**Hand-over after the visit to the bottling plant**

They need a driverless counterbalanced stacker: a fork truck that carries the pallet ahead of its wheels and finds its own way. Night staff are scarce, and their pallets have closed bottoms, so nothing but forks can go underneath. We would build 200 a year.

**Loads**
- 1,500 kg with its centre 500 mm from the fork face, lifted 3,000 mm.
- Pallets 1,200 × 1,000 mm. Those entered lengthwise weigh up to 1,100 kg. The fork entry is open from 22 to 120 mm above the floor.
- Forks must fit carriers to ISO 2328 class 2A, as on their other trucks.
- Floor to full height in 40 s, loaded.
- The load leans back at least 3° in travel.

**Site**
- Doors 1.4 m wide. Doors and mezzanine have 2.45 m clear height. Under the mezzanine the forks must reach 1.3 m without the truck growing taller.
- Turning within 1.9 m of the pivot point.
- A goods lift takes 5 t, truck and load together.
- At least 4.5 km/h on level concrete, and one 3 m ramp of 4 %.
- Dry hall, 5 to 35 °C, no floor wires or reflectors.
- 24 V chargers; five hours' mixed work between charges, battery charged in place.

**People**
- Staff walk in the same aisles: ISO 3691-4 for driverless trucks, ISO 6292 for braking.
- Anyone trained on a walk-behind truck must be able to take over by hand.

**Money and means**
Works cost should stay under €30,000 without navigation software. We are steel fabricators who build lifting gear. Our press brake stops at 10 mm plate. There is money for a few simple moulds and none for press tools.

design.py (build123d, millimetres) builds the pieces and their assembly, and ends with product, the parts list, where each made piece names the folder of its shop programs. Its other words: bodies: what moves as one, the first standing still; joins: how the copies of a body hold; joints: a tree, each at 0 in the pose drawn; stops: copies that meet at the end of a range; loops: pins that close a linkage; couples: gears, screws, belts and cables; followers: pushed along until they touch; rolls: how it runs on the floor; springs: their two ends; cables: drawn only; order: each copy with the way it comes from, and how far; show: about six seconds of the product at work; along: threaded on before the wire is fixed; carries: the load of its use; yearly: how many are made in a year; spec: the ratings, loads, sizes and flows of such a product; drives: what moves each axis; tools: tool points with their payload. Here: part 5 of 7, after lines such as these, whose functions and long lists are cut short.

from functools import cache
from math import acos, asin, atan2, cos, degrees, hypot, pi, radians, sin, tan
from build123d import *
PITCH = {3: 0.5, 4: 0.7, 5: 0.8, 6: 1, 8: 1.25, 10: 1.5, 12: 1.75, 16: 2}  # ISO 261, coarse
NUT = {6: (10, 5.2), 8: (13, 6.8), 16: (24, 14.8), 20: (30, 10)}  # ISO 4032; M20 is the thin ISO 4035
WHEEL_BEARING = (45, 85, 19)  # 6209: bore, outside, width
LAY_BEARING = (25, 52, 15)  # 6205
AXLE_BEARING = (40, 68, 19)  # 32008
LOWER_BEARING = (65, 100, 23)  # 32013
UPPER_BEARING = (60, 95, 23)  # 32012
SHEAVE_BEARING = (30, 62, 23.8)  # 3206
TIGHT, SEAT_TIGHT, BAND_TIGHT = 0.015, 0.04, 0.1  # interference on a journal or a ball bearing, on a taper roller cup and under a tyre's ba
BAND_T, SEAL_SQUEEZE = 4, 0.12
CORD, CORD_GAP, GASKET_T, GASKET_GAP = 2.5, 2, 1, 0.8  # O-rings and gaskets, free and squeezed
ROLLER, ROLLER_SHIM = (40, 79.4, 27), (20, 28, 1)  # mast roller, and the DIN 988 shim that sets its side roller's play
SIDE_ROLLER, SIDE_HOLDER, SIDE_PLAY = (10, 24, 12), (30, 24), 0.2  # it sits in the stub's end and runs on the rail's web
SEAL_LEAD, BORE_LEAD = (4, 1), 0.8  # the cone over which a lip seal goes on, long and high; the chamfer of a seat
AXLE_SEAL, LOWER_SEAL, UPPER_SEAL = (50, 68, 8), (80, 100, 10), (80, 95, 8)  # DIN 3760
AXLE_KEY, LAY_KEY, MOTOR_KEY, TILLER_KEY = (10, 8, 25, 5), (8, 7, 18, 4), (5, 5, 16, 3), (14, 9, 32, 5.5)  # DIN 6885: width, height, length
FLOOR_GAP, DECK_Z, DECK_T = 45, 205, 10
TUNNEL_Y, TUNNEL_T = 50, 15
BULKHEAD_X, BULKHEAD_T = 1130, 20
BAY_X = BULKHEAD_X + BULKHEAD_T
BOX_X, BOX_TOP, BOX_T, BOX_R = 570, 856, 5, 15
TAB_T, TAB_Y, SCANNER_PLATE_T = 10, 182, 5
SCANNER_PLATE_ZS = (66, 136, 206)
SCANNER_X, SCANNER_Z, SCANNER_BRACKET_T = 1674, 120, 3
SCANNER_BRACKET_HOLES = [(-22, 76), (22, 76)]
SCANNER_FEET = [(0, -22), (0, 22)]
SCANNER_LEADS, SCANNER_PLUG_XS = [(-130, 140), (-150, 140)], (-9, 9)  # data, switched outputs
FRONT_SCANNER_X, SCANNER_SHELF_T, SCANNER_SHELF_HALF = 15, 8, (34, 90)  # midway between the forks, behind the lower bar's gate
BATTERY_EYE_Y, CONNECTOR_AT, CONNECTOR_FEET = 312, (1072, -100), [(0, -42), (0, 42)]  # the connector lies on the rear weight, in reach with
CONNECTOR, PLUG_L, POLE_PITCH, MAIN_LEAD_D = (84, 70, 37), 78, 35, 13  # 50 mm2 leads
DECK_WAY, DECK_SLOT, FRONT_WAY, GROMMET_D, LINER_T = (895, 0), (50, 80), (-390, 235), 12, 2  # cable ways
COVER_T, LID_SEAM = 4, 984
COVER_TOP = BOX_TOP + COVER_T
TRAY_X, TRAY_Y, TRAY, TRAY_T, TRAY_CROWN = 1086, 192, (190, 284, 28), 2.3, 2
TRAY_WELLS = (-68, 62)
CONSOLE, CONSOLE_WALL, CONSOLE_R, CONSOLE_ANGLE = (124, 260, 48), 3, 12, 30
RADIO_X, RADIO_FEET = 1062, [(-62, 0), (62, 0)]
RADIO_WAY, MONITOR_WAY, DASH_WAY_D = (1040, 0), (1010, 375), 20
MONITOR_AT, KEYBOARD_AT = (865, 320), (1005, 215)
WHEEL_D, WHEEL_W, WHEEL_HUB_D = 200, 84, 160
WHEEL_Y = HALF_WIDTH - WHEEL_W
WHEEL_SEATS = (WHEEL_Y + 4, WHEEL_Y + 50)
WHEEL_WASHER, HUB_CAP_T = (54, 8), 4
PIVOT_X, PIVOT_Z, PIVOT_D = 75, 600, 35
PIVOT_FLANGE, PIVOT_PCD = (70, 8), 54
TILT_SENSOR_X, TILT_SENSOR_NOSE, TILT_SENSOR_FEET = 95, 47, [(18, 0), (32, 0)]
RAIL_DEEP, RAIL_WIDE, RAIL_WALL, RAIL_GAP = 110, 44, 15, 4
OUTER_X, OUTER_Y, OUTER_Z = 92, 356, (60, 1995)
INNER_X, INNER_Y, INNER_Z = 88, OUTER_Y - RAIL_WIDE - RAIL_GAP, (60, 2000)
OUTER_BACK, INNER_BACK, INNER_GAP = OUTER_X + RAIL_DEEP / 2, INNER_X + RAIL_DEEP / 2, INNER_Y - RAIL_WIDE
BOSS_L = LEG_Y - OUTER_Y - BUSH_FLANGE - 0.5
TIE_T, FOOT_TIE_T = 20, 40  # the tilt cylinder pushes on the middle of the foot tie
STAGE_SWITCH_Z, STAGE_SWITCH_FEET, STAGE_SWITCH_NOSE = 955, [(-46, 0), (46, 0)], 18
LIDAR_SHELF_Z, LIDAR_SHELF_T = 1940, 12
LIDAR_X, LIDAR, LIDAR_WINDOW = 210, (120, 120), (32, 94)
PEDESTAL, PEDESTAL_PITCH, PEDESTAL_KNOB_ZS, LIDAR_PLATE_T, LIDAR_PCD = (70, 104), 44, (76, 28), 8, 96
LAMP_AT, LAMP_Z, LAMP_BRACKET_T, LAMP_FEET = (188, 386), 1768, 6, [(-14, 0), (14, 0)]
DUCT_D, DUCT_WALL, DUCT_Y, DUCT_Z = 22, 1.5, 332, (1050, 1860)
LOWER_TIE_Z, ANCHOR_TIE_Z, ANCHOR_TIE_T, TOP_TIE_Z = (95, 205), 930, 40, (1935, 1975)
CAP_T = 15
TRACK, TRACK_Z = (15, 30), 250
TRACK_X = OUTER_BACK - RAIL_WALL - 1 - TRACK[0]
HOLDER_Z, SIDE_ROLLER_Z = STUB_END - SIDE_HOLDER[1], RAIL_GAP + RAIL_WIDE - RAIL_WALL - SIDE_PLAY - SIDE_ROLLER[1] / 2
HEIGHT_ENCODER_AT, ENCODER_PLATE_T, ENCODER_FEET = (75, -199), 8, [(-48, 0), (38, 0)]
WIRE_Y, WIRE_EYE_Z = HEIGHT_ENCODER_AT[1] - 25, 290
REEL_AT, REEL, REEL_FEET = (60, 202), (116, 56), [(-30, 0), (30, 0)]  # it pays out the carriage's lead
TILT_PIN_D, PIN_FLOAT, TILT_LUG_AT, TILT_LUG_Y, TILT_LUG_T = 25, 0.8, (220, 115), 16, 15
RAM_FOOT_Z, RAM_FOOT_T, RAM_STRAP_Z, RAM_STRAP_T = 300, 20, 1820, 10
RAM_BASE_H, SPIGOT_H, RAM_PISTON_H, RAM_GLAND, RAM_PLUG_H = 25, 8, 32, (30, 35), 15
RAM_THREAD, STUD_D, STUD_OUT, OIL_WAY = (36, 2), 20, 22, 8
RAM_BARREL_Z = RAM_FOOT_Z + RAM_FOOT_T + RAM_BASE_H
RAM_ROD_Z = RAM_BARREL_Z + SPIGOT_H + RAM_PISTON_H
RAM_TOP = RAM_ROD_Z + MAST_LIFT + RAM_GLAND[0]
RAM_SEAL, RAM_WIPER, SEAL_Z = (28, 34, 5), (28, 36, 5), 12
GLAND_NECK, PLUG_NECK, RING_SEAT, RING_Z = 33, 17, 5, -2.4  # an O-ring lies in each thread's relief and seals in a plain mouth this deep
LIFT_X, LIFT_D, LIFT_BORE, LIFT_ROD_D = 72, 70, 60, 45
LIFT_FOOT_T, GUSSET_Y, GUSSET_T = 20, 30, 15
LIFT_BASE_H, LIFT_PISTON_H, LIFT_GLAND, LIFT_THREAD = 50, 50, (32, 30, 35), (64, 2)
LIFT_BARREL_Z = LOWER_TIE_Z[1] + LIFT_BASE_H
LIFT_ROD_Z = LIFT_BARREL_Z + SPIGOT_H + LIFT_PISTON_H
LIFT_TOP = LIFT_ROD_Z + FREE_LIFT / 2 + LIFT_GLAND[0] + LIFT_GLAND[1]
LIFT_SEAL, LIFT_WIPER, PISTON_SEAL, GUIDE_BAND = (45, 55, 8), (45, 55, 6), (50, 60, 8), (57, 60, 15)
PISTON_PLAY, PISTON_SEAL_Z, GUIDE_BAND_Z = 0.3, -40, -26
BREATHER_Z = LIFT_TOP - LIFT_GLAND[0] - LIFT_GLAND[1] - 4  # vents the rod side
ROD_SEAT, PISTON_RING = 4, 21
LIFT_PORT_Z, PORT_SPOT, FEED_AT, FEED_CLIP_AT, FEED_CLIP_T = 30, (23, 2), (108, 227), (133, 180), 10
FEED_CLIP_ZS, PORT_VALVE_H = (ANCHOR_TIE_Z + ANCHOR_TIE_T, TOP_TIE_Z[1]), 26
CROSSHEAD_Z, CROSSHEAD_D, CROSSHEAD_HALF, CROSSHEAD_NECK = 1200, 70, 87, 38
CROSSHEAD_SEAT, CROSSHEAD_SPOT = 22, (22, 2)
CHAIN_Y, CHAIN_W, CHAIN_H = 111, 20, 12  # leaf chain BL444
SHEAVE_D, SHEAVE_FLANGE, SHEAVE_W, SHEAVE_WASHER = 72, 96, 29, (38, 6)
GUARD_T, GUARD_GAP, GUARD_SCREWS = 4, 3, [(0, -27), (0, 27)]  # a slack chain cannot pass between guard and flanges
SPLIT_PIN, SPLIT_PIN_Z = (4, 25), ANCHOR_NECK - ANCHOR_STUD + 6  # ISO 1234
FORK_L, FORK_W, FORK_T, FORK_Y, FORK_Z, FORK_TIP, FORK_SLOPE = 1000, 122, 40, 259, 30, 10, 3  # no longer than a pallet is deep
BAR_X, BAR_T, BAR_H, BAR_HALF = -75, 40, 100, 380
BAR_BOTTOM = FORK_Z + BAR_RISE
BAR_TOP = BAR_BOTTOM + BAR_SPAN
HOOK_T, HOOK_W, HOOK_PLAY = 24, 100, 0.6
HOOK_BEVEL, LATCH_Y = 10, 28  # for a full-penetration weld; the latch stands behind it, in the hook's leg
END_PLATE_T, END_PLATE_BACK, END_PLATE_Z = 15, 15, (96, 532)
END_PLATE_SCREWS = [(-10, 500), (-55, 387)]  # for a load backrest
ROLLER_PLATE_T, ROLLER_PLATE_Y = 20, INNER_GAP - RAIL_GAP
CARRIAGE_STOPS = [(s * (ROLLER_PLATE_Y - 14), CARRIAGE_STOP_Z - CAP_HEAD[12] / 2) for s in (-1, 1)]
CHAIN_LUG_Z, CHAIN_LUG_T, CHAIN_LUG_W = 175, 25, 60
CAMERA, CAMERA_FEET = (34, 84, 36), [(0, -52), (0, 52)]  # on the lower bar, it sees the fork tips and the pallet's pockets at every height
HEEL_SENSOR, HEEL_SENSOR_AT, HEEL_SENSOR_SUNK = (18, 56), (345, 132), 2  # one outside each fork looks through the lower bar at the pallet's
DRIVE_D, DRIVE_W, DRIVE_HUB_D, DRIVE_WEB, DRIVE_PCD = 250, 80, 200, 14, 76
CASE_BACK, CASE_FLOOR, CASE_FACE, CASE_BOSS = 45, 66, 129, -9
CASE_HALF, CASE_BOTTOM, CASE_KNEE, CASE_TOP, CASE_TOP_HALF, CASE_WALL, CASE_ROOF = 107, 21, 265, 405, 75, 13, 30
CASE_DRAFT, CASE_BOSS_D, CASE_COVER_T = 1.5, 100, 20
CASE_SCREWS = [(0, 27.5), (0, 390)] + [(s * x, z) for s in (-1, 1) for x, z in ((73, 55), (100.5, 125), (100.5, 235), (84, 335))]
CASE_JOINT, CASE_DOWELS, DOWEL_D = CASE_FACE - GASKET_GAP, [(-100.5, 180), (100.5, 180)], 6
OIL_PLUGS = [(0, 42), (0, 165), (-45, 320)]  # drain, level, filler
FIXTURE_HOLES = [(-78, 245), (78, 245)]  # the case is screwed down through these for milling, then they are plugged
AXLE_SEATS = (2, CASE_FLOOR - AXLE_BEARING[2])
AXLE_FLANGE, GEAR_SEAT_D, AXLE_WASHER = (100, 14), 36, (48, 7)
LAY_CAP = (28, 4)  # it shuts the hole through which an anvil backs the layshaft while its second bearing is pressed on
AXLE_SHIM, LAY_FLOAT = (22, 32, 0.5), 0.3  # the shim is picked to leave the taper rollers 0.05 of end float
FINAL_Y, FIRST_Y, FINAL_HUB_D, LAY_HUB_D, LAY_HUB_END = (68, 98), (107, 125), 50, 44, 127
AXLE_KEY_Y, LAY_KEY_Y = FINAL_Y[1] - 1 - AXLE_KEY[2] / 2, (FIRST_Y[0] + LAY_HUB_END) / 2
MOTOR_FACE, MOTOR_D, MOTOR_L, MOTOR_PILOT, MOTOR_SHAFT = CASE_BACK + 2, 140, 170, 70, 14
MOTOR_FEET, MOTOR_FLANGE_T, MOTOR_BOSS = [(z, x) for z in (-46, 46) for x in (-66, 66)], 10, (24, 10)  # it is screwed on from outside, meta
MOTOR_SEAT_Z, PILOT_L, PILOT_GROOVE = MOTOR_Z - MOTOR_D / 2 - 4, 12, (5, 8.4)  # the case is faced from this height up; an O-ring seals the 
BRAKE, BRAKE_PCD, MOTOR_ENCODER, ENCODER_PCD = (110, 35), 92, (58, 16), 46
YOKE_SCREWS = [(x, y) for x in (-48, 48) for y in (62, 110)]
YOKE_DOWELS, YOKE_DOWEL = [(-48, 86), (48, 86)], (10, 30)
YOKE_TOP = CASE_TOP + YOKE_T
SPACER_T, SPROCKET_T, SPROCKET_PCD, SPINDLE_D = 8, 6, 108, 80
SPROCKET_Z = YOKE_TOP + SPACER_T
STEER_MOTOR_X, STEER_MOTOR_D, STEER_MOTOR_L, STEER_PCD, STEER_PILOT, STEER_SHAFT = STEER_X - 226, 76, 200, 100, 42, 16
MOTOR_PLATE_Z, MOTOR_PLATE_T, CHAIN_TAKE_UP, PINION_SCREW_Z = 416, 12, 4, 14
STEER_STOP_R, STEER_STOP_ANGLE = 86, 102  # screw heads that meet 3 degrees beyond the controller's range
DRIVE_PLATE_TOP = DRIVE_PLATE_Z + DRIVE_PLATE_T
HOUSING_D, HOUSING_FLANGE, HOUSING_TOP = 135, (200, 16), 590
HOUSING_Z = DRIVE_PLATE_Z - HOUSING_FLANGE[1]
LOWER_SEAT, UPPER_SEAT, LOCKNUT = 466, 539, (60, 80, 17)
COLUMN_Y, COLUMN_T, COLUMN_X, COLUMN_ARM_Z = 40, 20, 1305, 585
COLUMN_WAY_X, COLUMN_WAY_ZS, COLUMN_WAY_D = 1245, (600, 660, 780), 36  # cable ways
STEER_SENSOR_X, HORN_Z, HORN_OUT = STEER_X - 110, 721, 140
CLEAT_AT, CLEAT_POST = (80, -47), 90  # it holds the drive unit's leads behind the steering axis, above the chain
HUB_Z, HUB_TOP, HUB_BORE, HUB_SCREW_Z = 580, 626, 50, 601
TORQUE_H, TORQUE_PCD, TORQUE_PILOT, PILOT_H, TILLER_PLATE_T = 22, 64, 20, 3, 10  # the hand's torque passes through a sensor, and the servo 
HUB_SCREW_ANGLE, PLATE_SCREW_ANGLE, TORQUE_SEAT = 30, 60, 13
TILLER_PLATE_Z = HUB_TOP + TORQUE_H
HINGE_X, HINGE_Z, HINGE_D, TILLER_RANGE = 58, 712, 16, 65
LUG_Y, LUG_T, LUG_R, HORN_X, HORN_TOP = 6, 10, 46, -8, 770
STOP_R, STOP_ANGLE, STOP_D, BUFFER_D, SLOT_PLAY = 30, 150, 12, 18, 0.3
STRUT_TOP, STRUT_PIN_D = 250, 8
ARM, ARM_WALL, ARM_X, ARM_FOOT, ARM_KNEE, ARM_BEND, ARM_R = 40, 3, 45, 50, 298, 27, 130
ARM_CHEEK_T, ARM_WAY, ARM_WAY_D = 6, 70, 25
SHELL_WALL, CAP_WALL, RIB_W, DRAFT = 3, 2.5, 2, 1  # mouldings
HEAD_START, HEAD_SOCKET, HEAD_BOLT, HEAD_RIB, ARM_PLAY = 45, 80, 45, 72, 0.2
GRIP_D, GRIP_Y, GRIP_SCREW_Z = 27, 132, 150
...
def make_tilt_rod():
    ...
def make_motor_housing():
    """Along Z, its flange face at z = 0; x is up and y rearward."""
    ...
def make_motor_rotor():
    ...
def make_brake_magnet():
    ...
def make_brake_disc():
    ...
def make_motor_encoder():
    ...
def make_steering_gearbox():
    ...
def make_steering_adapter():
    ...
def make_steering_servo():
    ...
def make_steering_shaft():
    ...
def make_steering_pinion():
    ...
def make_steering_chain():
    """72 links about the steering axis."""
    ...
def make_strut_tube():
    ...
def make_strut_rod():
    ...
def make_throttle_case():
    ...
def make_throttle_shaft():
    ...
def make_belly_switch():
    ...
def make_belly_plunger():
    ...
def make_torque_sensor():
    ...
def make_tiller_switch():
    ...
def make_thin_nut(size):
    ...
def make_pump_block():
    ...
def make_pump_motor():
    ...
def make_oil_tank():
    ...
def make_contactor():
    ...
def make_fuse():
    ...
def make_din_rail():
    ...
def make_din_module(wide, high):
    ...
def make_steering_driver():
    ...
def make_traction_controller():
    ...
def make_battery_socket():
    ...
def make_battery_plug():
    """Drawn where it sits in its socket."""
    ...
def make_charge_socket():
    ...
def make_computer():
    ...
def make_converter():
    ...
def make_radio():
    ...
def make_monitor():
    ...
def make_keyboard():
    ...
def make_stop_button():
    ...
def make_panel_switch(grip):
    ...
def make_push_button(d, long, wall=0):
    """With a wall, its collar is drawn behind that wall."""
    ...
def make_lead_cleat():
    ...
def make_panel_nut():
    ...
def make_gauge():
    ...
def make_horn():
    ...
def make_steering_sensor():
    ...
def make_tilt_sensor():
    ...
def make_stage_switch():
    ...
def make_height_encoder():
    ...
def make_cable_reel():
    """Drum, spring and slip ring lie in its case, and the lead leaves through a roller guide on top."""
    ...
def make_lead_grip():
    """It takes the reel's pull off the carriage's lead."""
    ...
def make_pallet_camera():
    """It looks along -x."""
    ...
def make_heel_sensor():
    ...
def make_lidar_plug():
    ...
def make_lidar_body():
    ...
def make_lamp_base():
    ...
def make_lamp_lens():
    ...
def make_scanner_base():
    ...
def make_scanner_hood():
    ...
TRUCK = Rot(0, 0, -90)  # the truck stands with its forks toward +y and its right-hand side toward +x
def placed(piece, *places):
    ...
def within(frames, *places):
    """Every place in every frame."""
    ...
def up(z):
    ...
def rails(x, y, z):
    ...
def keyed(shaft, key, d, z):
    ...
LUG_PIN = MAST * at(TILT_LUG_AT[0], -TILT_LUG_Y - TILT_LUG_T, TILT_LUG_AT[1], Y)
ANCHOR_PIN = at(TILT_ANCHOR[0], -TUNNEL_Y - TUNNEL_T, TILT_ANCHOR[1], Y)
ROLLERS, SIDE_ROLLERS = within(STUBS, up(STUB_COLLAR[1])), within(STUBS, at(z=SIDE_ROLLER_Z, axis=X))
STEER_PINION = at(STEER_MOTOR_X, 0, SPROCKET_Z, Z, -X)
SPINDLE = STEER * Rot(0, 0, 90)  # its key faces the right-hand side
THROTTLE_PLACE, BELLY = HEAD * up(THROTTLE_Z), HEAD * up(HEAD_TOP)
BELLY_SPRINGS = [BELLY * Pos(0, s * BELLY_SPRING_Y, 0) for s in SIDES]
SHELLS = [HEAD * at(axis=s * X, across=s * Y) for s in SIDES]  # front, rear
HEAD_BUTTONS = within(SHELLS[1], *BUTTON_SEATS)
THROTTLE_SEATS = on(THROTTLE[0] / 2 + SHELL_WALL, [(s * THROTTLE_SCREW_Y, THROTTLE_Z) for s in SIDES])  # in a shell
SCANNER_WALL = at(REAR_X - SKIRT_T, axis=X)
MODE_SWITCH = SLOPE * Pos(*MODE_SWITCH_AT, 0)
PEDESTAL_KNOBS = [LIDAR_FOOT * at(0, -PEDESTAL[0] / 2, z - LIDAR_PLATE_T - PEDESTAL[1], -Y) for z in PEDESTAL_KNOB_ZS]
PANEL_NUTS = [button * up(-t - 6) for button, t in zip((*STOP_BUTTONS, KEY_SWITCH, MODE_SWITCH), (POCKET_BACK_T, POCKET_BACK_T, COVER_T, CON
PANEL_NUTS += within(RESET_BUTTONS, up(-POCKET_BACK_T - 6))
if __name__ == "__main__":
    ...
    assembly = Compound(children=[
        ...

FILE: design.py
        *placed(make_deck_tray(), *TRAYS),  # Deck tray
        *placed(make_button_screw(4, 8), *within(TRAYS, *on(TRAY_T, [(0, y) for y in TRAY_WELLS]))),  # Tray screw
        TRUCK * CONSOLE_PLACE * make_console(),  # Console-1
        *placed(make_console_end(), *within(CONSOLE_PLACE, *side_plates(CONSOLE[1] / 2 - CONSOLE_WALL, CONSOLE_WALL))),  # Console end
        TRUCK * SCANNER_WALL * make_scanner_plate(),  # Scanner plate-1
        *placed(make_hex_bolt(10, 16), *within(SCANNER_WALL, *on(SCANNER_PLATE_T, [(s * TAB_Y, z) for s in SIDES for z in SCANNER_PLATE_ZS]))),  # Scanner plate bolt
        TRUCK * make_scanner_bracket(),  # Scanner bracket-1
        *placed(make_cap_screw(5, 8), *within(SCANNER_WALL, *on(SCANNER_PLATE_T + SCANNER_BRACKET_T, SCANNER_BRACKET_HOLES))),  # Bracket screw
        # cable ways
        *placed(make_grommet(GROMMET_D, 7, BOX_T), at(BOX_X, *FRONT_WAY, X), *within(SCANNER_WALL, *on(0, SCANNER_LEADS))),  # Grommet
        *placed(make_grommet(LEAD_WAY_D, MAIN_LEAD_D, BULKHEAD_T), *[at(BULKHEAD_X, y, z, X) for y, z in LEAD_WAYS]),  # Lead grommet
        *placed(make_grommet(COLUMN_WAY_D, COLUMN_WAY_D - 3, COLUMN_T), *[at(COLUMN_WAY_X, s * COLUMN_Y, z, s * Y) for s in SIDES for z in COLUMN_WAY_ZS]),  # Column grommet
        TRUCK * at(*MONITOR_WAY, BOX_TOP) * make_grommet(DASH_WAY_D, DASH_WAY_D - 4, COVER_T),  # Dash grommet-1
        TRUCK * at(BULKHEAD_X, axis=X) * make_liner(*SIGNAL_WAY, WAY_R, BULKHEAD_T),  # Signal liner-1
        TRUCK * at(BULKHEAD_X, axis=X) * make_liner(*TUNNEL_WAY, WAY_R, BULKHEAD_T, *RAM_HOSES, *TILT_HOSES),  # Hose grommet-1
        TRUCK * at(*DECK_WAY, DECK_Z) * make_liner(*[s * size / 2 for size in DECK_SLOT for s in SIDES], DECK_SLOT[0] / 2, DECK_T),  # Deck liner-1
        # load wheels
        *placed(make_stub_axle(), *WHEELS),  # Stub axle
        *placed(make_wheel_hub(), *WHEELS),  # Wheel hub
        *placed(make_ring(WHEEL_HUB_D - BAND_TIGHT, WHEEL_HUB_D + 2 * BAND_T, WHEEL_W), *within(WHEELS, up(WHEEL_Y))),  # Load tyre band
        *placed(make_tyre(WHEEL_HUB_D + 2 * BAND_T, WHEEL_D, WHEEL_W), *within(WHEELS, up(WHEEL_Y))),  # Load tyre
        *placed(make_inner_ring(*WHEEL_BEARING), *within(WHEELS, *map(up, WHEEL_SEATS))),  # Wheel bearing inner
        *placed(make_outer_ring(*WHEEL_BEARING), *within(WHEELS, *map(up, WHEEL_SEATS))),  # Wheel bearing outer
        *placed(make_wheel_spacer(), *within(WHEELS, up(WHEEL_SEATS[0] + WHEEL_BEARING[2]))),  # Wheel spacer
        *placed(make_wheel_washer(), *within(WHEELS, up(WHEEL_SEATS[1] + WHEEL_BEARING[2]))),  # Wheel washer
        *placed(make_sunk_screw(10, 25), *within(WHEELS, up(WHEEL_SEATS[1] + WHEEL_BEARING[2] + WHEEL_WASHER[1]))),  # Wheel screw
        *placed(make_hub_cap(), *within(WHEELS, up(WHEEL_SEATS[1] + WHEEL_BEARING[2]))),  # Hub cap
        # outer mast
        TRUCK * rails(OUTER_X, OUTER_Y, OUTER_Z[0])[0] * make_left_outer_rail(),  # Left outer rail-1
        TRUCK * rails(OUTER_X, OUTER_Y, OUTER_Z[0])[1] * make_outer_rail(),  # Outer rail-1
        TRUCK * MAST * at(OUTER_BACK, axis=X) * make_foot_tie(),  # Foot tie-1
        TRUCK * MAST * at(OUTER_BACK, axis=X) * make_middle_tie(),  # Middle tie-1
        TRUCK * MAST * up(LIDAR_SHELF_Z) * make_lidar_shelf(),  # Lidar shelf-1
        *placed(make_tilt_lug(), *within(MAST, *side_plates(TILT_LUG_Y, TILT_LUG_T))),  # Tilt lug
        TRUCK * MAST * at(OUTER_X - RAIL_DEEP / 2, axis=X) * make_tilt_flag(),  # Tilt flag-1
        *placed(make_pivot_boss(), *[MAST * at(PIVOT_X, s * OUTER_Y, PIVOT_Z, s * Y) for s in SIDES]),  # Pivot boss
        *placed(make_pivot_bush(), *[MAST * at(PIVOT_X, s * (OUTER_Y + BOSS_L), PIVOT_Z, s * Y) for s in SIDES]),  # Pivot bush
        *placed(make_pivot_pin(), *PIVOTS),  # Pivot pin
        *placed(make_cap_screw(6, 20), *within(PIVOTS, *on(PIVOT_FLANGE[1], circle_of(PIVOT_PCD, 3)))),  # Pivot screw
        *placed(make_nipple(6, 5.5), *within(PIVOTS, up(PIVOT_FLANGE[1])), STEER * HOUSING_NIPPLE),  # Grease nipple
        *placed(make_ram_foot(), *within(MAST, *flat_plates(RAM_FOOT_Z, RAM_FOOT_T))),  # Ram foot
        *placed(make_ram_strap(), *within(MAST, *flat_plates(RAM_STRAP_Z, RAM_STRAP_T))),  # Ram strap
        TRUCK * MAST * up(LAMP_Z) * make_lamp_bracket(),  # Lamp bracket-1
        TRUCK * MAST * at(OUTER_BACK + DUCT_D / 2, DUCT_Y, DUCT_Z[0]) * make_cable_duct(),  # Cable duct-1
        TRUCK * HEIGHT_ENCODER * up(-ENCODER_PLATE_T) * make_encoder_plate(),  # Encoder plate-1
        TRUCK * REEL_PLACE * up(-ENCODER_PLATE_T) * make_reel_plate(),  # Reel plate-1
        # tilt cylinder
        TRUCK * TILT_CYLINDER * make_tilt_barrel(),  # Tilt barrel-1
        TRUCK * TILT_CYLINDER * make_tilt_rod(),  # Tilt rod-1
        TRUCK * LUG_PIN * make_lug_pin(),  # Lug pin-1
        TRUCK * ANCHOR_PIN * make_anchor_pin(),  # Anchor pin-1
        *placed(make_circlip(), LUG_PIN * up(2 * (TILT_LUG_Y + TILT_LUG_T) + PIN_FLOAT + 0.05), ANCHOR_PIN * up(2 * (TUNNEL_Y + TUNNEL_T) + PIN_FLOAT + 0.05)),  # Circlip
        # side rams
        *placed(make_ram_base(), *within(RAMS, up(RAM_FOOT_Z + RAM_FOOT_T))),  # Ram base
        *placed(make_ram_barrel(), *within(RAMS, up(RAM_BARREL_Z))),  # Ram barrel
        *placed(make_ram_gland(), *within(RAMS, up(RAM_TOP))),  # Ram gland
        *placed(make_o_ring(GLAND_NECK), *within(RAMS, up(RAM_TOP + RING_Z))),  # Gland O-ring
        *placed(make_seal(*RAM_SEAL), *within(RAMS, up(RAM_TOP + SEAL_Z))),  # Ram seal
        *placed(make_ring(*RAM_WIPER), *within(RAMS, up(RAM_TOP + RAM_GLAND[1] - RAM_WIPER[2]))),  # Ram wiper
        *placed(make_ram_rod(), *within(RAMS, up(RAM_ROD_Z))),  # Ram rod
        *placed(make_ram_guide(), *within(RAMS, up(RAM_ROD_Z))),  # Ram guide
        *placed(make_ram_plug(), *within(RAMS, up(INNER_Z[1] - RAM_PLUG_H))),  # Ram plug
        *placed(make_o_ring(PLUG_NECK), *within(RAMS, up(INNER_Z[1] - RAM_PLUG_H + RING_Z))),  # Plug O-ring
        *placed(make_nut(STUD_D), *within(RAMS, up(RAM_FOOT_Z - NUT[STUD_D][1]))),  # Ram foot nut
        *placed(make_burst_valve(), *within(RAMS, at(z=RAM_FOOT_Z - NUT[STUD_D][1], axis=-Z))),  # Burst valve
        *placed(make_nut(STUD_D), *within(RAMS, up(INNER_Z[1] + CAP_T))),  # Ram head nut
        TRUCK * RAMS[0] * up(INNER_Z[1] + CAP_T + NUT[STUD_D][1]) * make_oil_cap(False),  # Bleed cap-1
        TRUCK * RAMS[1] * up(INNER_Z[1] + CAP_T + NUT[STUD_D][1]) * make_oil_cap(True),  # Feed elbow-1
        # inner mast
        TRUCK * rails(INNER_X, INNER_Y, INNER_Z[0])[0] * make_left_inner_rail(),  # Left inner rail-1
        TRUCK * rails(INNER_X, INNER_Y, INNER_Z[0])[1] * make_right_inner_rail(),  # Right inner rail-1
        *placed(make_track_strip(), *[MAST * at(TRACK_X + TRACK[0] / 2, s * INNER_Y, TRACK_Z, Z, s * X) for s in SIDES]),  # Track strip
        TRUCK * MAST * at(INNER_BACK - TIE_T, axis=X) * make_lower_tie(),  # Lower tie-1
        TRUCK * MAST * at(INNER_BACK - TIE_T, axis=X) * make_top_tie(),  # Top tie-1
        TRUCK * MAST * up(ANCHOR_TIE_Z) * make_anchor_tie(),  # Anchor tie-1
        *placed(make_tie_gusset(), MAST * at(INNER_BACK - TIE_T, -INNER_GAP, ANCHOR_TIE_Z, X), MAST * at(INNER_BACK, INNER_GAP, ANCHOR_TIE_Z, -X, -Y)),  # Tie gusset
        TRUCK * MAST * at(INNER_BACK, 0, STAGE_SWITCH_Z, X) * make_set_screw(10, 12),  # Stage magnet-1
        *placed(make_rail_cap(), *within(MAST, *flat_plates(INNER_Z[1], CAP_T))),  # Rail cap
        TRUCK * MAST * up(LOWER_TIE_Z[1] - LIFT_FOOT_T) * make_cylinder_foot(),  # Cylinder foot-1
        *placed(make_gusset(), *within(MAST, *side_plates(GUSSET_Y, GUSSET_T))),  # Gusset
        *placed(make_cap_screw(12, 20), *[MAST * at(INNER_BACK - TIE_T, y, z, -X) for y, z in CARRIAGE_STOPS]),  # Carriage stop
        *placed(make_roller_stub(), *STUBS),  # Roller stub
        *placed(make_ring(*ROLLER_SHIM), *within(STUBS, up(HOLDER_Z - ROLLER_SHIM[2]))),  # Roller shim
        *placed(make_side_holder(), *within(STUBS, up(HOLDER_Z))),  # Side roller holder
        *placed(make_ring(*SIDE_ROLLER), *within(SIDE_ROLLERS, up(-SIDE_ROLLER[2] / 2))),  # Side roller
        *placed(make_inner_ring(*ROLLER), *ROLLERS),  # Roller inner
        *placed(make_outer_ring(*ROLLER), *ROLLERS),  # Roller outer
        # central cylinder
        TRUCK * CYLINDER * up(LOWER_TIE_Z[1]) * make_lift_base(),  # Lift base-1
        TRUCK * CYLINDER * at(z=LOWER_TIE_Z[1] - LIFT_FOOT_T, axis=-Z) * make_cap_screw(12, 35),  # Lift base screw-1
        TRUCK * LIFT_PORT * make_port_valve(),  # Port valve-1
        TRUCK * LIFT_PORT * up(PORT_VALVE_H) * make_port_union(),  # Port union-1
        *placed(make_pipe_clip(), *within(MAST, *map(up, FEED_CLIP_ZS))),  # Pipe clip
        *placed(make_cap_screw(6, 20), *[MAST * at(*FEED_CLIP_AT, z + FEED_CLIP_T) for z in FEED_CLIP_ZS]),  # Clip screw
        TRUCK * CYLINDER * up(LIFT_BARREL_Z) * make_lift_barrel(),  # Lift barrel-1
        TRUCK * CYLINDER * at(LIFT_D / 2, 0, BREATHER_Z, X) * make_nipple(5, 4),  # Breather-1
        TRUCK * CYLINDER * up(LIFT_TOP) * make_lift_gland(),  # Lift gland-1
        TRUCK * CYLINDER * up(LIFT_TOP + SEAL_Z) * make_seal(*LIFT_SEAL),  # Lift seal-1
        TRUCK * CYLINDER * up(LIFT_TOP + LIFT_GLAND[2] - LIFT_WIPER[2]) * make_ring(*LIFT_WIPER),  # Lift wiper-1
        TRUCK * PISTON * up(LIFT_ROD_Z - ROD_SEAT) * make_lift_rod(),  # Lift rod-1
        TRUCK * PISTON * up(LIFT_ROD_Z - ROD_SEAT - CORD_GAP / 2) * make_o_ring(PISTON_RING),  # Piston O-ring-1
        TRUCK * PISTON * up(LIFT_ROD_Z) * make_lift_piston(),  # Lift piston-1
        TRUCK * PISTON * up(LIFT_ROD_Z + PISTON_SEAL_Z) * make_seal(*PISTON_SEAL, outward=True),  # Piston seal-1
        TRUCK * PISTON * up(LIFT_ROD_Z + GUIDE_BAND_Z) * make_guide_band(),  # Guide band-1
        TRUCK * PISTON * at(z=LIFT_ROD_Z - 32, axis=-Z) * make_cap_screw(16, 50),  # Rod screw-1
        TRUCK * PISTON * up(CROSSHEAD_Z + CROSSHEAD_D / 2 - CROSSHEAD_SPOT[1]) * make_cap_screw(12, 80),  # Crosshead screw-1
        TRUCK * PISTON * at(0, 0, CROSSHEAD_Z, Y, Z) * make_crosshead(),  # Crosshead-1
        *placed(make_chain_guard(), *GUARDS),  # Chain guard
        *placed(make_button_screw(6, 16), *within(GUARDS, *on(GUARD_T, GUARD_SCREWS))),  # Guard screw
        *placed(make_sheave(), *within(SHEAVES, at(axis=-Z))),  # Sheave
        *placed(make_inner_ring(*SHEAVE_BEARING), *within(SHEAVES, up(-SHEAVE_BEARING[2] / 2))),  # Sheave bearing inner
        *placed(make_outer_ring(*SHEAVE_BEARING), *within(SHEAVES, up(-SHEAVE_BEARING[2] / 2))),  # Sheave bearing outer
        *placed(make_sheave_washer(), *within(SHEAVES, up(SHEAVE_BEARING[2] / 2))),  # Sheave washer
        *placed(make_sunk_screw(8, 20), *within(SHEAVES, up(SHEAVE_BEARING[2] / 2 + SHEAVE_WASHER[1]))),  # Sheave screw
        *placed(make_chain_anchor(), *[place for place, _ in ANCHORS]),  # Chain anchor
        *placed(make_thin_nut(16), *[place for place, _ in ANCHORS]),  # Anchor top nut
        *placed(make_nut(16), *[place * up(-t - NUT[16][1]) for place, t in ANCHORS]),  # Anchor nut
        *placed(make_nut(16), *[place * up(-t - 2 * NUT[16][1]) for place, t in ANCHORS]),  # Anchor locknut
        *placed(make_split_pin(), *[place * at(z=SPLIT_PIN_Z, axis=Y) for place, _ in ANCHORS]),  # Split pin
        # carriage
        TRUCK * CARRIAGE * at(BAR_X, 0, BAR_TOP, X) * make_upper_bar(),  # Upper bar-1
        TRUCK * CARRIAGE * at(BAR_X, 0, BAR_BOTTOM, X, -Y) * make_lower_bar(),  # Lower bar-1
        *placed(make_end_plate(), *within(CARRIAGE, *side_plates(BAR_HALF, END_PLATE_T))),  # End plate
        *placed(make_button_screw(8, 12), *[CARRIAGE * at(x, s * (BAR_HALF + END_PLATE_T), z, s * Y) for s in SIDES for x, z in END_PLATE_SCREWS]),  # End plate screw
        *placed(make_roller_plate(), *within(CARRIAGE, *side_plates(ROLLER_PLATE_Y - ROLLER_PLATE_T, ROLLER_PLATE_T))),  # Roller plate
        *placed(make_chain_lug(), *[CARRIAGE * at(0, s * CHAIN_Y, CHAIN_LUG_Z) for s in SIDES]),  # Chain lug
        *placed(make_fork(), *within(CARRIAGE, *side_plates(FORK_Y - FORK_W / 2, FORK_W))),  # Fork
        *placed(make_upper_hook(), *[CARRIAGE * at(BAR_X, s * FORK_Y, BAR_TOP, -Z, Y) for s in SIDES]),  # Upper hook
        *placed(make_lower_hook(), *[CARRIAGE * at(BAR_X, s * FORK_Y, BAR_BOTTOM - HOOK_PLAY, Z, -Y) for s in SIDES]),  # Lower hook
        *placed(make_fork_latch(), *[CARRIAGE * at(BAR_X + LATCH_Y, s * FORK_Y, BAR_TOP + HOOK_T) for s in SIDES]),  # Fork latch
        TRUCK * CARRIAGE * at(HEIGHT_ENCODER_AT[0], ROLLER_PLATE_T - ROLLER_PLATE_Y, WIRE_EYE_Z, Y) * make_wire_eye(),  # Wire post-1
        # drive unit
        TRUCK * CASE * make_gear_case(),  # Gear case-1
        TRUCK * CASE * up(CASE_JOINT - (GASKET_T - GASKET_GAP) / 2) * make_case_gasket(),  # Case gasket-1
        TRUCK * CASE * up(CASE_FACE) * make_case_cover(),  # Case cover-1
        *placed(make_cap_screw(6, 30), *within(CASE, *on(CASE_FACE + CASE_COVER_T, CASE_SCREWS))),  # Case screw
        *placed(make_dowel(DOWEL_D, 24), *within(CASE, *on(CASE_FACE - 10, CASE_DOWELS))),  # Case dowel
        *placed(make_set_screw(12, 12), *within(CASE, *on(CASE_FACE + CASE_COVER_T, OIL_PLUGS))),  # Oil plug
        *placed(make_set_screw(8, 8), *within(CASE, *on(CASE_BACK, FIXTURE_HOLES, axis=-Z))),  # Case plug

        TRUCK * AXLE * make_wheel_shaft(),  # Wheel shaft-1
        TRUCK * AXLE * up(CASE_BOSS + 1) * make_ring(*AXLE_SEAL),  # Axle seal-1
        TRUCK * LAYSHAFT * up(CASE_BACK + BORE_LEAD) * make_sealing_cap(*LAY_CAP),  # Sealing cap-1
        *placed(make_inner_ring(*AXLE_BEARING), *within(AXLE, *map(up, AXLE_SEATS))),  # Axle bearing cone
        *placed(make_outer_ring(*AXLE_BEARING), *within(AXLE, *map(up, AXLE_SEATS))),  # Axle bearing cup
        *placed(make_key(*AXLE_KEY, square=True), *[keyed(AXLE * Rot(0, 0, a), AXLE_KEY, GEAR_SEAT_D, AXLE_KEY_Y) for a in (0, 180)]),  # Axle key
        TRUCK * AXLE * make_final_gear(),  # Final gear-1
        TRUCK * AXLE * up(FINAL_Y[1] - AXLE_SHIM[2]) * make_ring(*AXLE_SHIM),  # Axle shim-1
        TRUCK * AXLE * up(FINAL_Y[1]) * make_axle_washer(),  # Axle washer-1
        TRUCK * AXLE * up(FINAL_Y[1] + AXLE_WASHER[1]) * make_sunk_screw(10, 25),  # Axle screw-1
        TRUCK * AXLE * make_drive_hub(),  # Drive hub-1
        TRUCK * AXLE * up(-DRIVE_W / 2) * make_ring(DRIVE_HUB_D - BAND_TIGHT, DRIVE_HUB_D + 2 * BAND_T, DRIVE_W),  # Drive tyre band-1
        TRUCK * AXLE * up(-DRIVE_W / 2) * make_tyre(DRIVE_HUB_D + 2 * BAND_T, DRIVE_D, DRIVE_W),  # Drive tyre-1
        *placed(make_hex_bolt(10, 25), *within(AXLE, *on(-DRIVE_W / 2, circle_of(DRIVE_PCD, 5), axis=-Z))),  # Wheel bolt
        TRUCK * LAYSHAFT * make_layshaft(),  # Layshaft-1
        *placed(make_inner_ring(*LAY_BEARING, 0.32), *within(LAYSHAFT, up(CASE_FLOOR - LAY_BEARING[2]), up(CASE_FACE))),  # Lay bearing inner
        *placed(make_outer_ring(*LAY_BEARING, 0.32), *within(LAYSHAFT, up(CASE_FLOOR - LAY_BEARING[2]), up(CASE_FACE))),  # Lay bearing outer
        TRUCK * keyed(LAYSHAFT, LAY_KEY, LAY_BEARING[0], LAY_KEY_Y) * make_key(*LAY_KEY),  # Lay key-1
        TRUCK * LAYSHAFT * make_first_gear(),  # First gear-1
        TRUCK * LAYSHAFT * up(LAY_HUB_END) * make_lay_spacer(),  # Lay spacer-1
        TRUCK * MOTOR * make_motor_pinion(),  # Motor pinion-1
        TRUCK * MOTOR * up(MOTOR_FACE + sum(PILOT_GROOVE) / 2) * make_o_ring(MOTOR_PILOT - 2 * CORD_GAP),  # Motor O-ring-1
        TRUCK * MOTOR * up(MOTOR_FACE) * make_motor_housing(),  # Drive motor stator-1
        TRUCK * MOTOR * up(MOTOR_FACE) * make_motor_rotor(),  # Drive motor rotor-1
        *placed(make_cap_screw(8, 25), *within(MOTOR, *on(MOTOR_FACE - MOTOR_FLANGE_T, MOTOR_FEET, axis=-Z))),  # Motor screw
        TRUCK * MOTOR_TAIL * make_brake_magnet(),  # Brake magnet-1
        TRUCK * MOTOR_TAIL * make_brake_disc(),  # Brake disc-1
        *placed(make_cap_screw(6, 40), *within(MOTOR_TAIL, *on(BRAKE[1] - 7, circle_of(BRAKE_PCD, 3)))),  # Brake screw
        TRUCK * MOTOR_TAIL * up(BRAKE[1]) * make_motor_encoder(),  # Motor encoder-1
        *placed(make_cap_screw(3, 16), *within(MOTOR_TAIL, *on(BRAKE[1] + MOTOR_ENCODER[1] - 6, circle_of(ENCODER_PCD, 2, 90)))),  # Encoder screw
        # steering
        TRUCK * STEER * up(CASE_TOP) * make_yoke(),  # Yoke-1
        *placed(make_cap_screw(12, 30), *within(STEER, *on(YOKE_TOP - 13, YOKE_SCREWS))),  # Yoke screw
        *placed(make_dowel(*YOKE_DOWEL), *within(STEER, *on(CASE_TOP - 14, YOKE_DOWELS))),  # Yoke dowel
        TRUCK * SPINDLE * make_spindle(),  # Spindle-1
        TRUCK * STEER * up(YOKE_TOP) * make_sprocket_spacer(),  # Sprocket spacer-1
        TRUCK * STEER * up(SPROCKET_Z) * make_steering_sprocket(),  # Steering sprocket-1
        *placed(make_cap_screw(8, 30), *within(STEER, *on(SPROCKET_Z + SPROCKET_T, circle_of(SPROCKET_PCD, 4)))),  # Sprocket screw
        TRUCK * STEER * make_bearing_housing(),  # Bearing housing-1
        *placed(make_cap_screw(8, 12), *within(STEER, *on(HOUSING_Z, STEER_STOPS, axis=-Z))),  # Steering stop
        TRUCK * STEER * at(STEER_STOP_R, 0, SPROCKET_Z + SPROCKET_T) * make_cap_screw(8, 16),  # Stop screw-1
        TRUCK * STEER * at(STEER_STOP_R, 0, SPROCKET_Z, -Z) * make_nut(8, locking=True),  # Stop nut-1
        TRUCK * STEER * up(LOWER_SEAT - LOWER_SEAL[2] - 1) * make_ring(*LOWER_SEAL),  # Lower seal-1
        TRUCK * STEER * up(LOWER_SEAT) * make_inner_ring(*LOWER_BEARING),  # Lower cone-1
        TRUCK * STEER * up(LOWER_SEAT) * make_outer_ring(*LOWER_BEARING),  # Lower cup-1
        TRUCK * STEER * up(UPPER_SEAT) * make_inner_ring(*UPPER_BEARING),  # Upper cone-1
        TRUCK * STEER * up(UPPER_SEAT) * make_outer_ring(*UPPER_BEARING),  # Upper cup-1
        TRUCK * STEER * up(UPPER_SEAT + UPPER_BEARING[2]) * make_locknut(),  # Locknut-1
        TRUCK * STEER * up(HOUSING_TOP - UPPER_SEAL[2] - 1) * make_ring(*UPPER_SEAL),  # Upper seal-1
        TRUCK * STEER_MOTOR * make_steering_gearbox(),  # Steering gearbox-1
        TRUCK * STEER_MOTOR * make_steering_adapter(),  # Steering adapter-1
        TRUCK * STEER_MOTOR * make_steering_servo(),  # Steering servo-1
        TRUCK * STEER_MOTOR * Rot(0, 0, 180) * make_steering_shaft(),  # Steering shaft-1
        *placed(make_cap_screw(6, 20), *within(STEER_MOTOR, *on(-8, circle_of(STEER_PCD, 4, 45), axis=-Z))),  # Gearbox screw
        TRUCK * STEER_PINION * make_steering_pinion(),  # Steering pinion-1
        TRUCK * STEER_PINION * at(keyway_to(MOTOR_KEY, STEER_SHAFT) - 0.3 + 6, 0, PINION_SCREW_Z, X) * make_set_screw(5, 6),  # Pinion screw-1
        TRUCK * STEER * up(SPROCKET_Z) * make_steering_chain(),  # Steering chain-1
        TRUCK * at(STEER_SENSOR_X, 0, DRIVE_PLATE_TOP) * make_steering_sensor(),  # Steering sensor-1
        TRUCK * CLEAT * up(-CLEAT_POST) * make_standoff(8, 13, CLEAT_POST, 14),  # Cleat post-1
        TRUCK * CLEAT * make_lead_cleat(),  # Lead cleat-1
        TRUCK * CLEAT * up(4) * make_button_screw(8, 16),  # Cleat screw-1
        # tiller
        TRUCK * keyed(SPINDLE, TILLER_KEY, HUB_BORE, HUB_SCREW_Z) * make_key(*TILLER_KEY),  # Tiller key-1
        TRUCK * SPINDLE * make_tiller_hub(),  # Tiller hub-1
        TRUCK * SPINDLE * at(HUB_BORE / 2 + TILLER_KEY[1] - TILLER_KEY[3] + 10, 0, HUB_SCREW_Z, X) * make_set_screw(8, 10),  # Hub screw-1
        TRUCK * STEER * up(HUB_TOP) * make_torque_sensor(),  # Torque sensor-1
        *placed(make_cap_screw(8, 25), *within(STEER, *on(HUB_TOP + TORQUE_SEAT, HUB_SCREWS))),  # Torque sensor screw
        TRUCK * STEER * up(TILLER_PLATE_Z) * make_tiller_plate(),  # Tiller plate-1
        *placed(make_cap_screw(8, 20), *within(STEER, *on(TILLER_PLATE_Z + TILLER_PLATE_T, PLATE_SCREWS))),  # Tiller plate screw
        *placed(make_tiller_lug(), *within(HINGE, *side_plates(LUG_Y, LUG_T))),  # Tiller lug
        *placed(make_hinge_bush(), *[HINGE * at(0, s * (LUG_Y + LUG_T), 0, s * Y) for s in SIDES]),  # Hinge bush
        *placed(make_tiller_switch(), *within(SWITCH_SEATS, up(LUG_Y + 1.5 - ARM / 2))),  # Tiller switch
        *placed(make_thin_nut(8), *SWITCH_SEATS),  # Switch nut
        *placed(make_arm_cheek(), *within(HINGE, *side_plates(ARM / 2, ARM_CHEEK_T))),  # Arm cheek
        TRUCK * HINGE * make_tiller_arm(),  # Tiller arm-1
        TRUCK * HINGE * at(ARM_X - ARM / 2, 0, ARM_WAY, X) * make_grommet(ARM_WAY_D, ARM_WAY_D - 3, ARM_WALL),  # Arm grommet-1
        TRUCK * HINGE * at(0, -25, 0, Y) * make_dowel(HINGE_D, 50),  # Hinge pin-1
        TRUCK * HINGE * at(STOP_AT[0], -25, STOP_AT[1], Y) * make_dowel(STOP_D, 50),  # Stop pin-1
        TRUCK * HINGE * at(STOP_AT[0], 0.5 - ARM / 2, STOP_AT[1], Y) * make_ring(STOP_D, BUFFER_D, ARM - 1),  # Stop buffer-1
        TRUCK * STRUT * make_strut_tube(),  # Gas spring tube-1
        TRUCK * STRUT * make_strut_rod(),  # Gas spring rod-1
        TRUCK * HINGE * at(ARM_X, -20, STRUT_TOP, Y) * make_dowel(STRUT_PIN_D, 40),  # Upper strut pin-1
        TRUCK * HINGE * at(STRUT_AT[0], -15, STRUT_AT[1], Y) * make_dowel(STRUT_PIN_D, 30),  # Lower strut pin-1
        TRUCK * STEER * at(axis=-Y) * make_left_dome(),  # Left dome-1
        TRUCK * STEER * at(axis=Y, across=-X) * make_right_dome(),  # Right dome-1
        *placed(make_cap_screw(5, 12), *[STEER * at(x, s * (LUG_Y + LUG_T + SHELL_WALL), z, s * Y) for s in SIDES for x, z in DOME_SCREWS]),  # Dome screw
        *placed(make_head_shell(), *SHELLS),  # Head shell
        TRUCK * SHELLS[0] * Pos(0, HEAD_BOLT, ARM / 2 + SHELL_WALL) * make_cap_screw(6, 55),  # Head bolt-1
        TRUCK * SHELLS[1] * Pos(0, HEAD_BOLT, ARM / 2 + SHELL_WALL) * make_nut(6, locking=True),  # Head nut-1
        *placed(make_tapping_screw(13), *within(SHELLS, Pos(-GRIP_Y, GRIP_SCREW_Z, SHELL_WALL))),  # Grip screw
        *placed(make_cap_screw(4, 10), *within(SHELLS[1], *THROTTLE_SEATS)),  # Throttle screw
        *placed(make_ring(4.3, 8, BRACKET_SPACER), *within(SHELLS[0], *THROTTLE_SEATS)),  # Belly spacer
        TRUCK * BELLY * make_belly_bracket(),  # Belly bracket-1
        *placed(make_cap_screw(4, 35), *within(within(SHELLS[0], *THROTTLE_SEATS), up(BRACKET_SPACER + BRACKET_T))),  # Belly screw
        *placed(make_push_button(BUTTON_D, 18, SHELL_WALL + 1.3), *HEAD_BUTTONS),  # Head button
        TRUCK * THROTTLE_PLACE * make_throttle_case(),  # Throttle case-1
        TRUCK * THROTTLE_PLACE * at(axis=Y) * make_throttle_shaft(),  # Throttle shaft-1
        *placed(make_throttle_wing(), *[THROTTLE_PLACE * at(0, s * WING_Y, 0, s * Y) for s in SIDES]),  # Throttle wing
        *placed(make_cap_screw(4, 10), *[THROTTLE_PLACE * at(0, s * (WING_Y + WING_SEAT + CAP_WALL), 0, s * Y) for s in SIDES]),  # Wing screw
        TRUCK * BELLY * make_belly_switch(),  # Belly switch-1
        TRUCK * BELLY * make_belly_plunger(),  # Belly plunger-1
        *placed(make_belly_spring(), *BELLY_SPRINGS),  # Belly spring
        TRUCK * BELLY * up(BELLY_GAP) * make_belly_button(),  # Belly button-1
        TRUCK * BELLY * at(BELLY_HINGE[0], -BRACKET_HALF - BRACKET_T, BELLY_HINGE[1], Y) * make_dowel(BELLY_PIN_D, 60),  # Belly pin-1
        # pump unit
        TRUCK * PUMP * make_pump_block(),  # Pump manifold-1
        TRUCK * PUMP * make_pump_motor(),  # Pump motor-1
        TRUCK * PUMP * make_oil_tank(),  # Oil tank-1
        *placed(make_cap_screw(10, 30), *[at(BAY_X + 12, PUMP_AT[1] + y, PUMP_Z + z, X) for y, z in PUMP_FEET]),  # Pump screw
        # electrics
        *placed(make_standoff(8, 13, PANEL_OFF, 14), *[at(BAY_X, y, z, X) for y, z in PANEL_POSTS]),  # Panel post
        TRUCK * PANEL * up(-PANEL_T) * make_panel(),  # Panel-1
        *placed(make_button_screw(8, 16), *within(PANEL, *on(0, PANEL_POSTS))),  # Panel screw
        *placed(make_contactor(), *CONTACTORS),  # Contactor
        TRUCK * FUSE * make_fuse(),  # Main fuse-1
        TRUCK * PANEL * Pos(DIN_Y, DIN_Z[0], 0) * make_din_rail(),  # DIN rail-1
        TRUCK * RELAY * make_din_module(RELAY_W, 76),  # Safety relay-1
        *placed(make_din_module(17.5, 70), *BREAKERS),  # Circuit breaker
        TRUCK * KEY_RELAY * make_din_module(22.5, 70),  # Key relay-1
        TRUCK * DRIVER * make_steering_driver(),  # Steering driver-1
        TRUCK * CONTROLLER * make_traction_controller(),  # Traction controller-1
        TRUCK * CHARGE * make_charge_socket(),  # Charge socket-1
        *placed(make_cap_screw(5, 10), *within(CONTACTORS, *on(3, CONTACTOR_FEET)), *within(FUSE, *on(4, FUSE_FEET)), *within(DRIVER, *on(3, DRIVER_FEET)),
                *within(CONTROLLER, *on(5, CONTROLLER_FEET)), *within(CHARGE, *on(4, CHARGE_FEET))),  # Gear screw
        *placed(make_button_screw(5, 6), *within(PANEL, *on(1, [(DIN_Y, z) for z in DIN_FEET]))),  # Rail screw
        *placed(make_standoff(3, 5.5, BOARD_POST, 6), *within(BOARD_PLACE, *on(0, BOARD_HOLES))),  # Board post
        TRUCK * BOARD_PLACE * up(BOARD_POST) * make_interface_board(),  # Interface board-1
        *placed(make_cap_screw(3, 6), *within(BOARD_PLACE, *on(BOARD_POST + BOARD[2], BOARD_HOLES))),  # Board screw
        TRUCK * COMPUTER * make_computer(),  # Computer-1
        TRUCK * CONVERTER * make_converter(),  # Converter-1
        TRUCK * BATTERY_SOCKET * make_battery_socket(),  # Battery socket-1
        TRUCK * BATTERY_SOCKET * make_battery_plug(),  # Battery plug-1
        *placed(make_cap_screw(5, 12), *within(COMPUTER, *on(3, COMPUTER_FEET)), *within(CONVERTER, *on(3, CONVERTER_FEET)), *within(BATTERY_SOCKET, *on(3, CONNECTOR_FEET))),  # Computer screw
        TRUCK * at(BAY_X, 0, HORN_Z, X) * make_horn(),  # Horn-1
        *placed(make_stop_button(), *STOP_BUTTONS),  # Stop button
        *placed(make_push_button(22, 32), *RESET_BUTTONS),  # Reset button
        TRUCK * KEY_SWITCH * make_panel_switch(3),  # Key switch-1
        TRUCK * MODE_SWITCH * make_panel_switch(8),  # Mode switch-1
        *placed(make_panel_nut(), *PANEL_NUTS),  # Panel nut
        TRUCK * GAUGE * make_gauge(),  # Battery gauge-1
        TRUCK * GAUGE * up(-CONSOLE_WALL - 6) * make_ring(52, 59, 6),  # Gauge nut-1
        TRUCK * RADIO * make_radio(),  # Radio-1
        *placed(make_cap_screw(4, 8), *within(RADIO, *on(3, RADIO_FEET))),  # Radio screw
        TRUCK * at(*MONITOR_AT, COVER_TOP) * make_monitor(),  # Monitor-1
        TRUCK * at(*KEYBOARD_AT, COVER_TOP + TRAY[2]) * make_keyboard(),  # Keyboard-1
        # sensors
        TRUCK * LIDAR_FOOT * up(-LIDAR_PLATE_T - PEDESTAL[1]) * make_lidar_pedestal(),  # Lidar pedestal-1
        TRUCK * PEDESTAL_KNOBS[0] * make_star_knob(44),  # Pedestal knob-1
        TRUCK * PEDESTAL_KNOBS[1] * make_star_knob(2),  # Short knob-1
        *placed(make_button_screw(8, 25), *within(MAST, *on(LIDAR_SHELF_Z, square_of(PEDESTAL_PITCH), (LIDAR_X, 0), -Z))),  # Pedestal screw
        TRUCK * LIDAR_FOOT * up(-LIDAR_PLATE_T) * make_lidar_plate(),  # Lidar plate-1
        *placed(make_sunk_screw(6, 20), *within(LIDAR_FOOT, *on(0, square_of(PEDESTAL_PITCH)))),  # Lidar plate screw
        TRUCK * LIDAR_FOOT * make_lidar_body(),  # Lidar-1
        TRUCK * LIDAR_FOOT * up(LIDAR_WINDOW[0]) * make_ring(LIDAR[0] - 8, LIDAR[0], LIDAR_WINDOW[1] - LIDAR_WINDOW[0]),  # Lidar window-1
        *placed(make_cap_screw(4, 16), *within(LIDAR_FOOT, *on(-LIDAR_PLATE_T, circle_of(LIDAR_PCD, 4), axis=-Z))),  # Lidar screw
        TRUCK * LIDAR_PLUG_PLACE * make_lidar_plug(),  # Lidar plug-1
        TRUCK * LAMP * make_lamp_base(),  # Lamp base-1
        TRUCK * LAMP * make_lamp_lens(),  # Lamp lens-1
        *placed(make_cap_screw(4, 12), *within(LAMP, *on(-LAMP_BRACKET_T, LAMP_FEET, axis=-Z))),  # Lamp screw
        *placed(make_scanner_base(), SCANNER, FRONT_SCANNER),  # Scanner
        *placed(make_scanner_hood(), SCANNER, FRONT_SCANNER),  # Scanner hood
        *placed(make_button_screw(4, 16), *within(FRONT_SCANNER, *on(-SCANNER_SHELF_T, SCANNER_FEET, axis=-Z))),  # Front scanner screw
        *placed(make_cap_screw(4, 10), *within(SCANNER, *on(-SCANNER_BRACKET_T, SCANNER_FEET, axis=-Z))),  # Scanner screw
        TRUCK * HEIGHT_ENCODER * make_height_encoder(),  # Height encoder-1
        TRUCK * TILT_SENSOR * make_tilt_sensor(),  # Tilt sensor-1
        *placed(make_cap_screw(5, 10), *within(HEIGHT_ENCODER, *on(3, ENCODER_FEET)), *within(TILT_SENSOR, *on(3, TILT_SENSOR_FEET))),  # Sensor screw
        TRUCK * STAGE_SWITCH * make_stage_switch(),  # Stage switch-1
        *placed(make_hex_bolt(8, 20), *within(STAGE_SWITCH, *on(4, STAGE_SWITCH_FEET))),  # Stage switch bolt
        TRUCK * CAMERA_PLACE * make_pallet_camera(),  # Pallet camera-1
        *placed(make_cap_screw(5, 12), *within(CAMERA_PLACE, *on(4, CAMERA_FEET))),  # Camera screw
        *placed(make_heel_sensor(), *HEEL_SENSORS),  # Heel sensor
        *placed(make_thin_nut(HEEL_SENSOR[0]), *within(HEEL_SENSORS, up(BAR_T - HEEL_SENSOR_SUNK))),  # Heel sensor nut
        TRUCK * REEL_PLACE * make_cable_reel(),  # Cable reel-1
        *placed(make_button_screw(6, 20), *within(REEL_PLACE, *on(-ENCODER_PLATE_T, REEL_FEET, axis=-Z))),  # Reel screw
        TRUCK * CARRIAGE * at(HEIGHT_ENCODER_AT[0], ROLLER_PLATE_Y - ROLLER_PLATE_T, WIRE_EYE_Z, -Y) * make_lead_grip(),  # Lead grip-1
    ])

# ---------------------------------------------------------------- bill of materials
S355, S235, C45, CASE_STEEL, ALLOY = "structural steel S355", "mild steel S235", "steel C45", "case-hardening steel 16MnCr5", "alloy steel 42CrMo4"
IRON, BRONZE, ALUMINIUM, NYLON = "cast iron", "phosphor bronze", "aluminium 6061-T6", "PA6-GF30"
YELLOW, DARK, BLACK, ZINC, STEEL = "#e9b41c paint", "#3d4143 paint", "#1d1e20 paint", "zinc steel", "steel"
BLACK_PLASTIC, GREY_PLASTIC, WHITE_PLASTIC, RED_PLASTIC = "#222325 plastic", "#5b5e63 plastic", "#e6e6e2 plastic", "#c8242b plastic"
PIECES, COUNT = {}, {}


def made(material, finish, counts, **more):
    for name, count in counts.items():
        PIECES[name], COUNT[name] = {"folder": name.lower().replace(" ", "_"), "material": material, "finish": finish, **more}, count


def standard(table):
    for name, (count, part) in table.items():
        PIECES[name], COUNT[name] = {"bought": part}, count


def bought(name, count, part, finish, grams, material="steel", **more):
    PIECES[name], COUNT[name] = {"bought": part, "finish": finish, "material": material, "grams": grams, **more}, count


def thread(male, d, start, end, pitch=None):
    """Along z between two heights, or between two points."""
    start, end = ([0, 0, p] if isinstance(p, (int, float)) else list(p) for p in (start, end))
    return {"male": male, "d": d, "pitch": pitch or PITCH[d], "from": start, "to": end}


def tapped_at(d, spots, z0, z1):
    return [thread(False, d, (x, y, z0), (x, y, z1)) for x, y in spots]


made(S355, YELLOW, {"Deck": 1, "Leg plate": 2, "Cross member": 1, "Tunnel plate": 2, "Bulkhead": 1, "Beam rib": 4, "Drive plate": 1, "Column plate": 2,
                    "Motor plate": 1, "Stub axle": 2, "Bearing housing": 1, "Scanner shelf": 1})
made(S235, YELLOW, {"Left side beam": 1, "Right side beam": 1, "Battery box": 1, "Stop pocket": 2, "Pocket back": 2, "Lid tab": 2, "Skirt": 1, "Shelf": 2,
                    "Shoulder": 2, "Left cheek": 1, "Right cheek": 1, "Scanner tab": 2, "Lid": 1, "Dash": 1, "Console": 1, "Console end": 2, "Floor weight": 2, "Rear weight": 1,
                    "Corner weight": 4, "Lid panel": 1, "Lid ledge": 1})
made(S355, DARK, {"Mast cheek": 2, "Cheek tie": 1, "Left outer rail": 1, "Outer rail": 1, "Foot tie": 1, "Middle tie": 1, "Lidar shelf": 1, "Tilt lug": 2, "Tilt flag": 1, "Pivot boss": 2, "Ram foot": 2,
                  "Ram strap": 2, "Lamp bracket": 1, "Encoder plate": 1, "Left inner rail": 1, "Right inner rail": 1, "Lower tie": 1, "Top tie": 1,
                  "Anchor tie": 1, "Rail cap": 2, "Cylinder foot": 1, "Gusset": 2, "Roller stub": 8, "Upper bar": 1, "Lower bar": 1, "End plate": 2,
                  "Roller plate": 2, "Chain lug": 2, "Lift base": 1, "Tiller lug": 2, "Arm cheek": 2, "Track strip": 2, "Tie gusset": 2, "Reel plate": 1, "Tiller plate": 1})
made(S355, DARK, {"Ram base": 2}, threads=[thread(True, STUD_D, -RAM_FOOT_T - STUD_OUT, -RAM_FOOT_T + 4, 1.5)])
made(S355, DARK, {"Ram barrel": 2}, threads=[thread(False, RAM_THREAD[0], RAM_TOP - RAM_BARREL_Z, RAM_TOP - RAM_BARREL_Z - RAM_GLAND[0] - 4, RAM_THREAD[1])])

made(S355, DARK, {"Lift barrel": 1}, threads=[thread(False, LIFT_THREAD[0], LIFT_TOP - LIFT_BARREL_Z, LIFT_TOP - LIFT_BARREL_Z - LIFT_GLAND[1] - 4, LIFT_THREAD[1])])
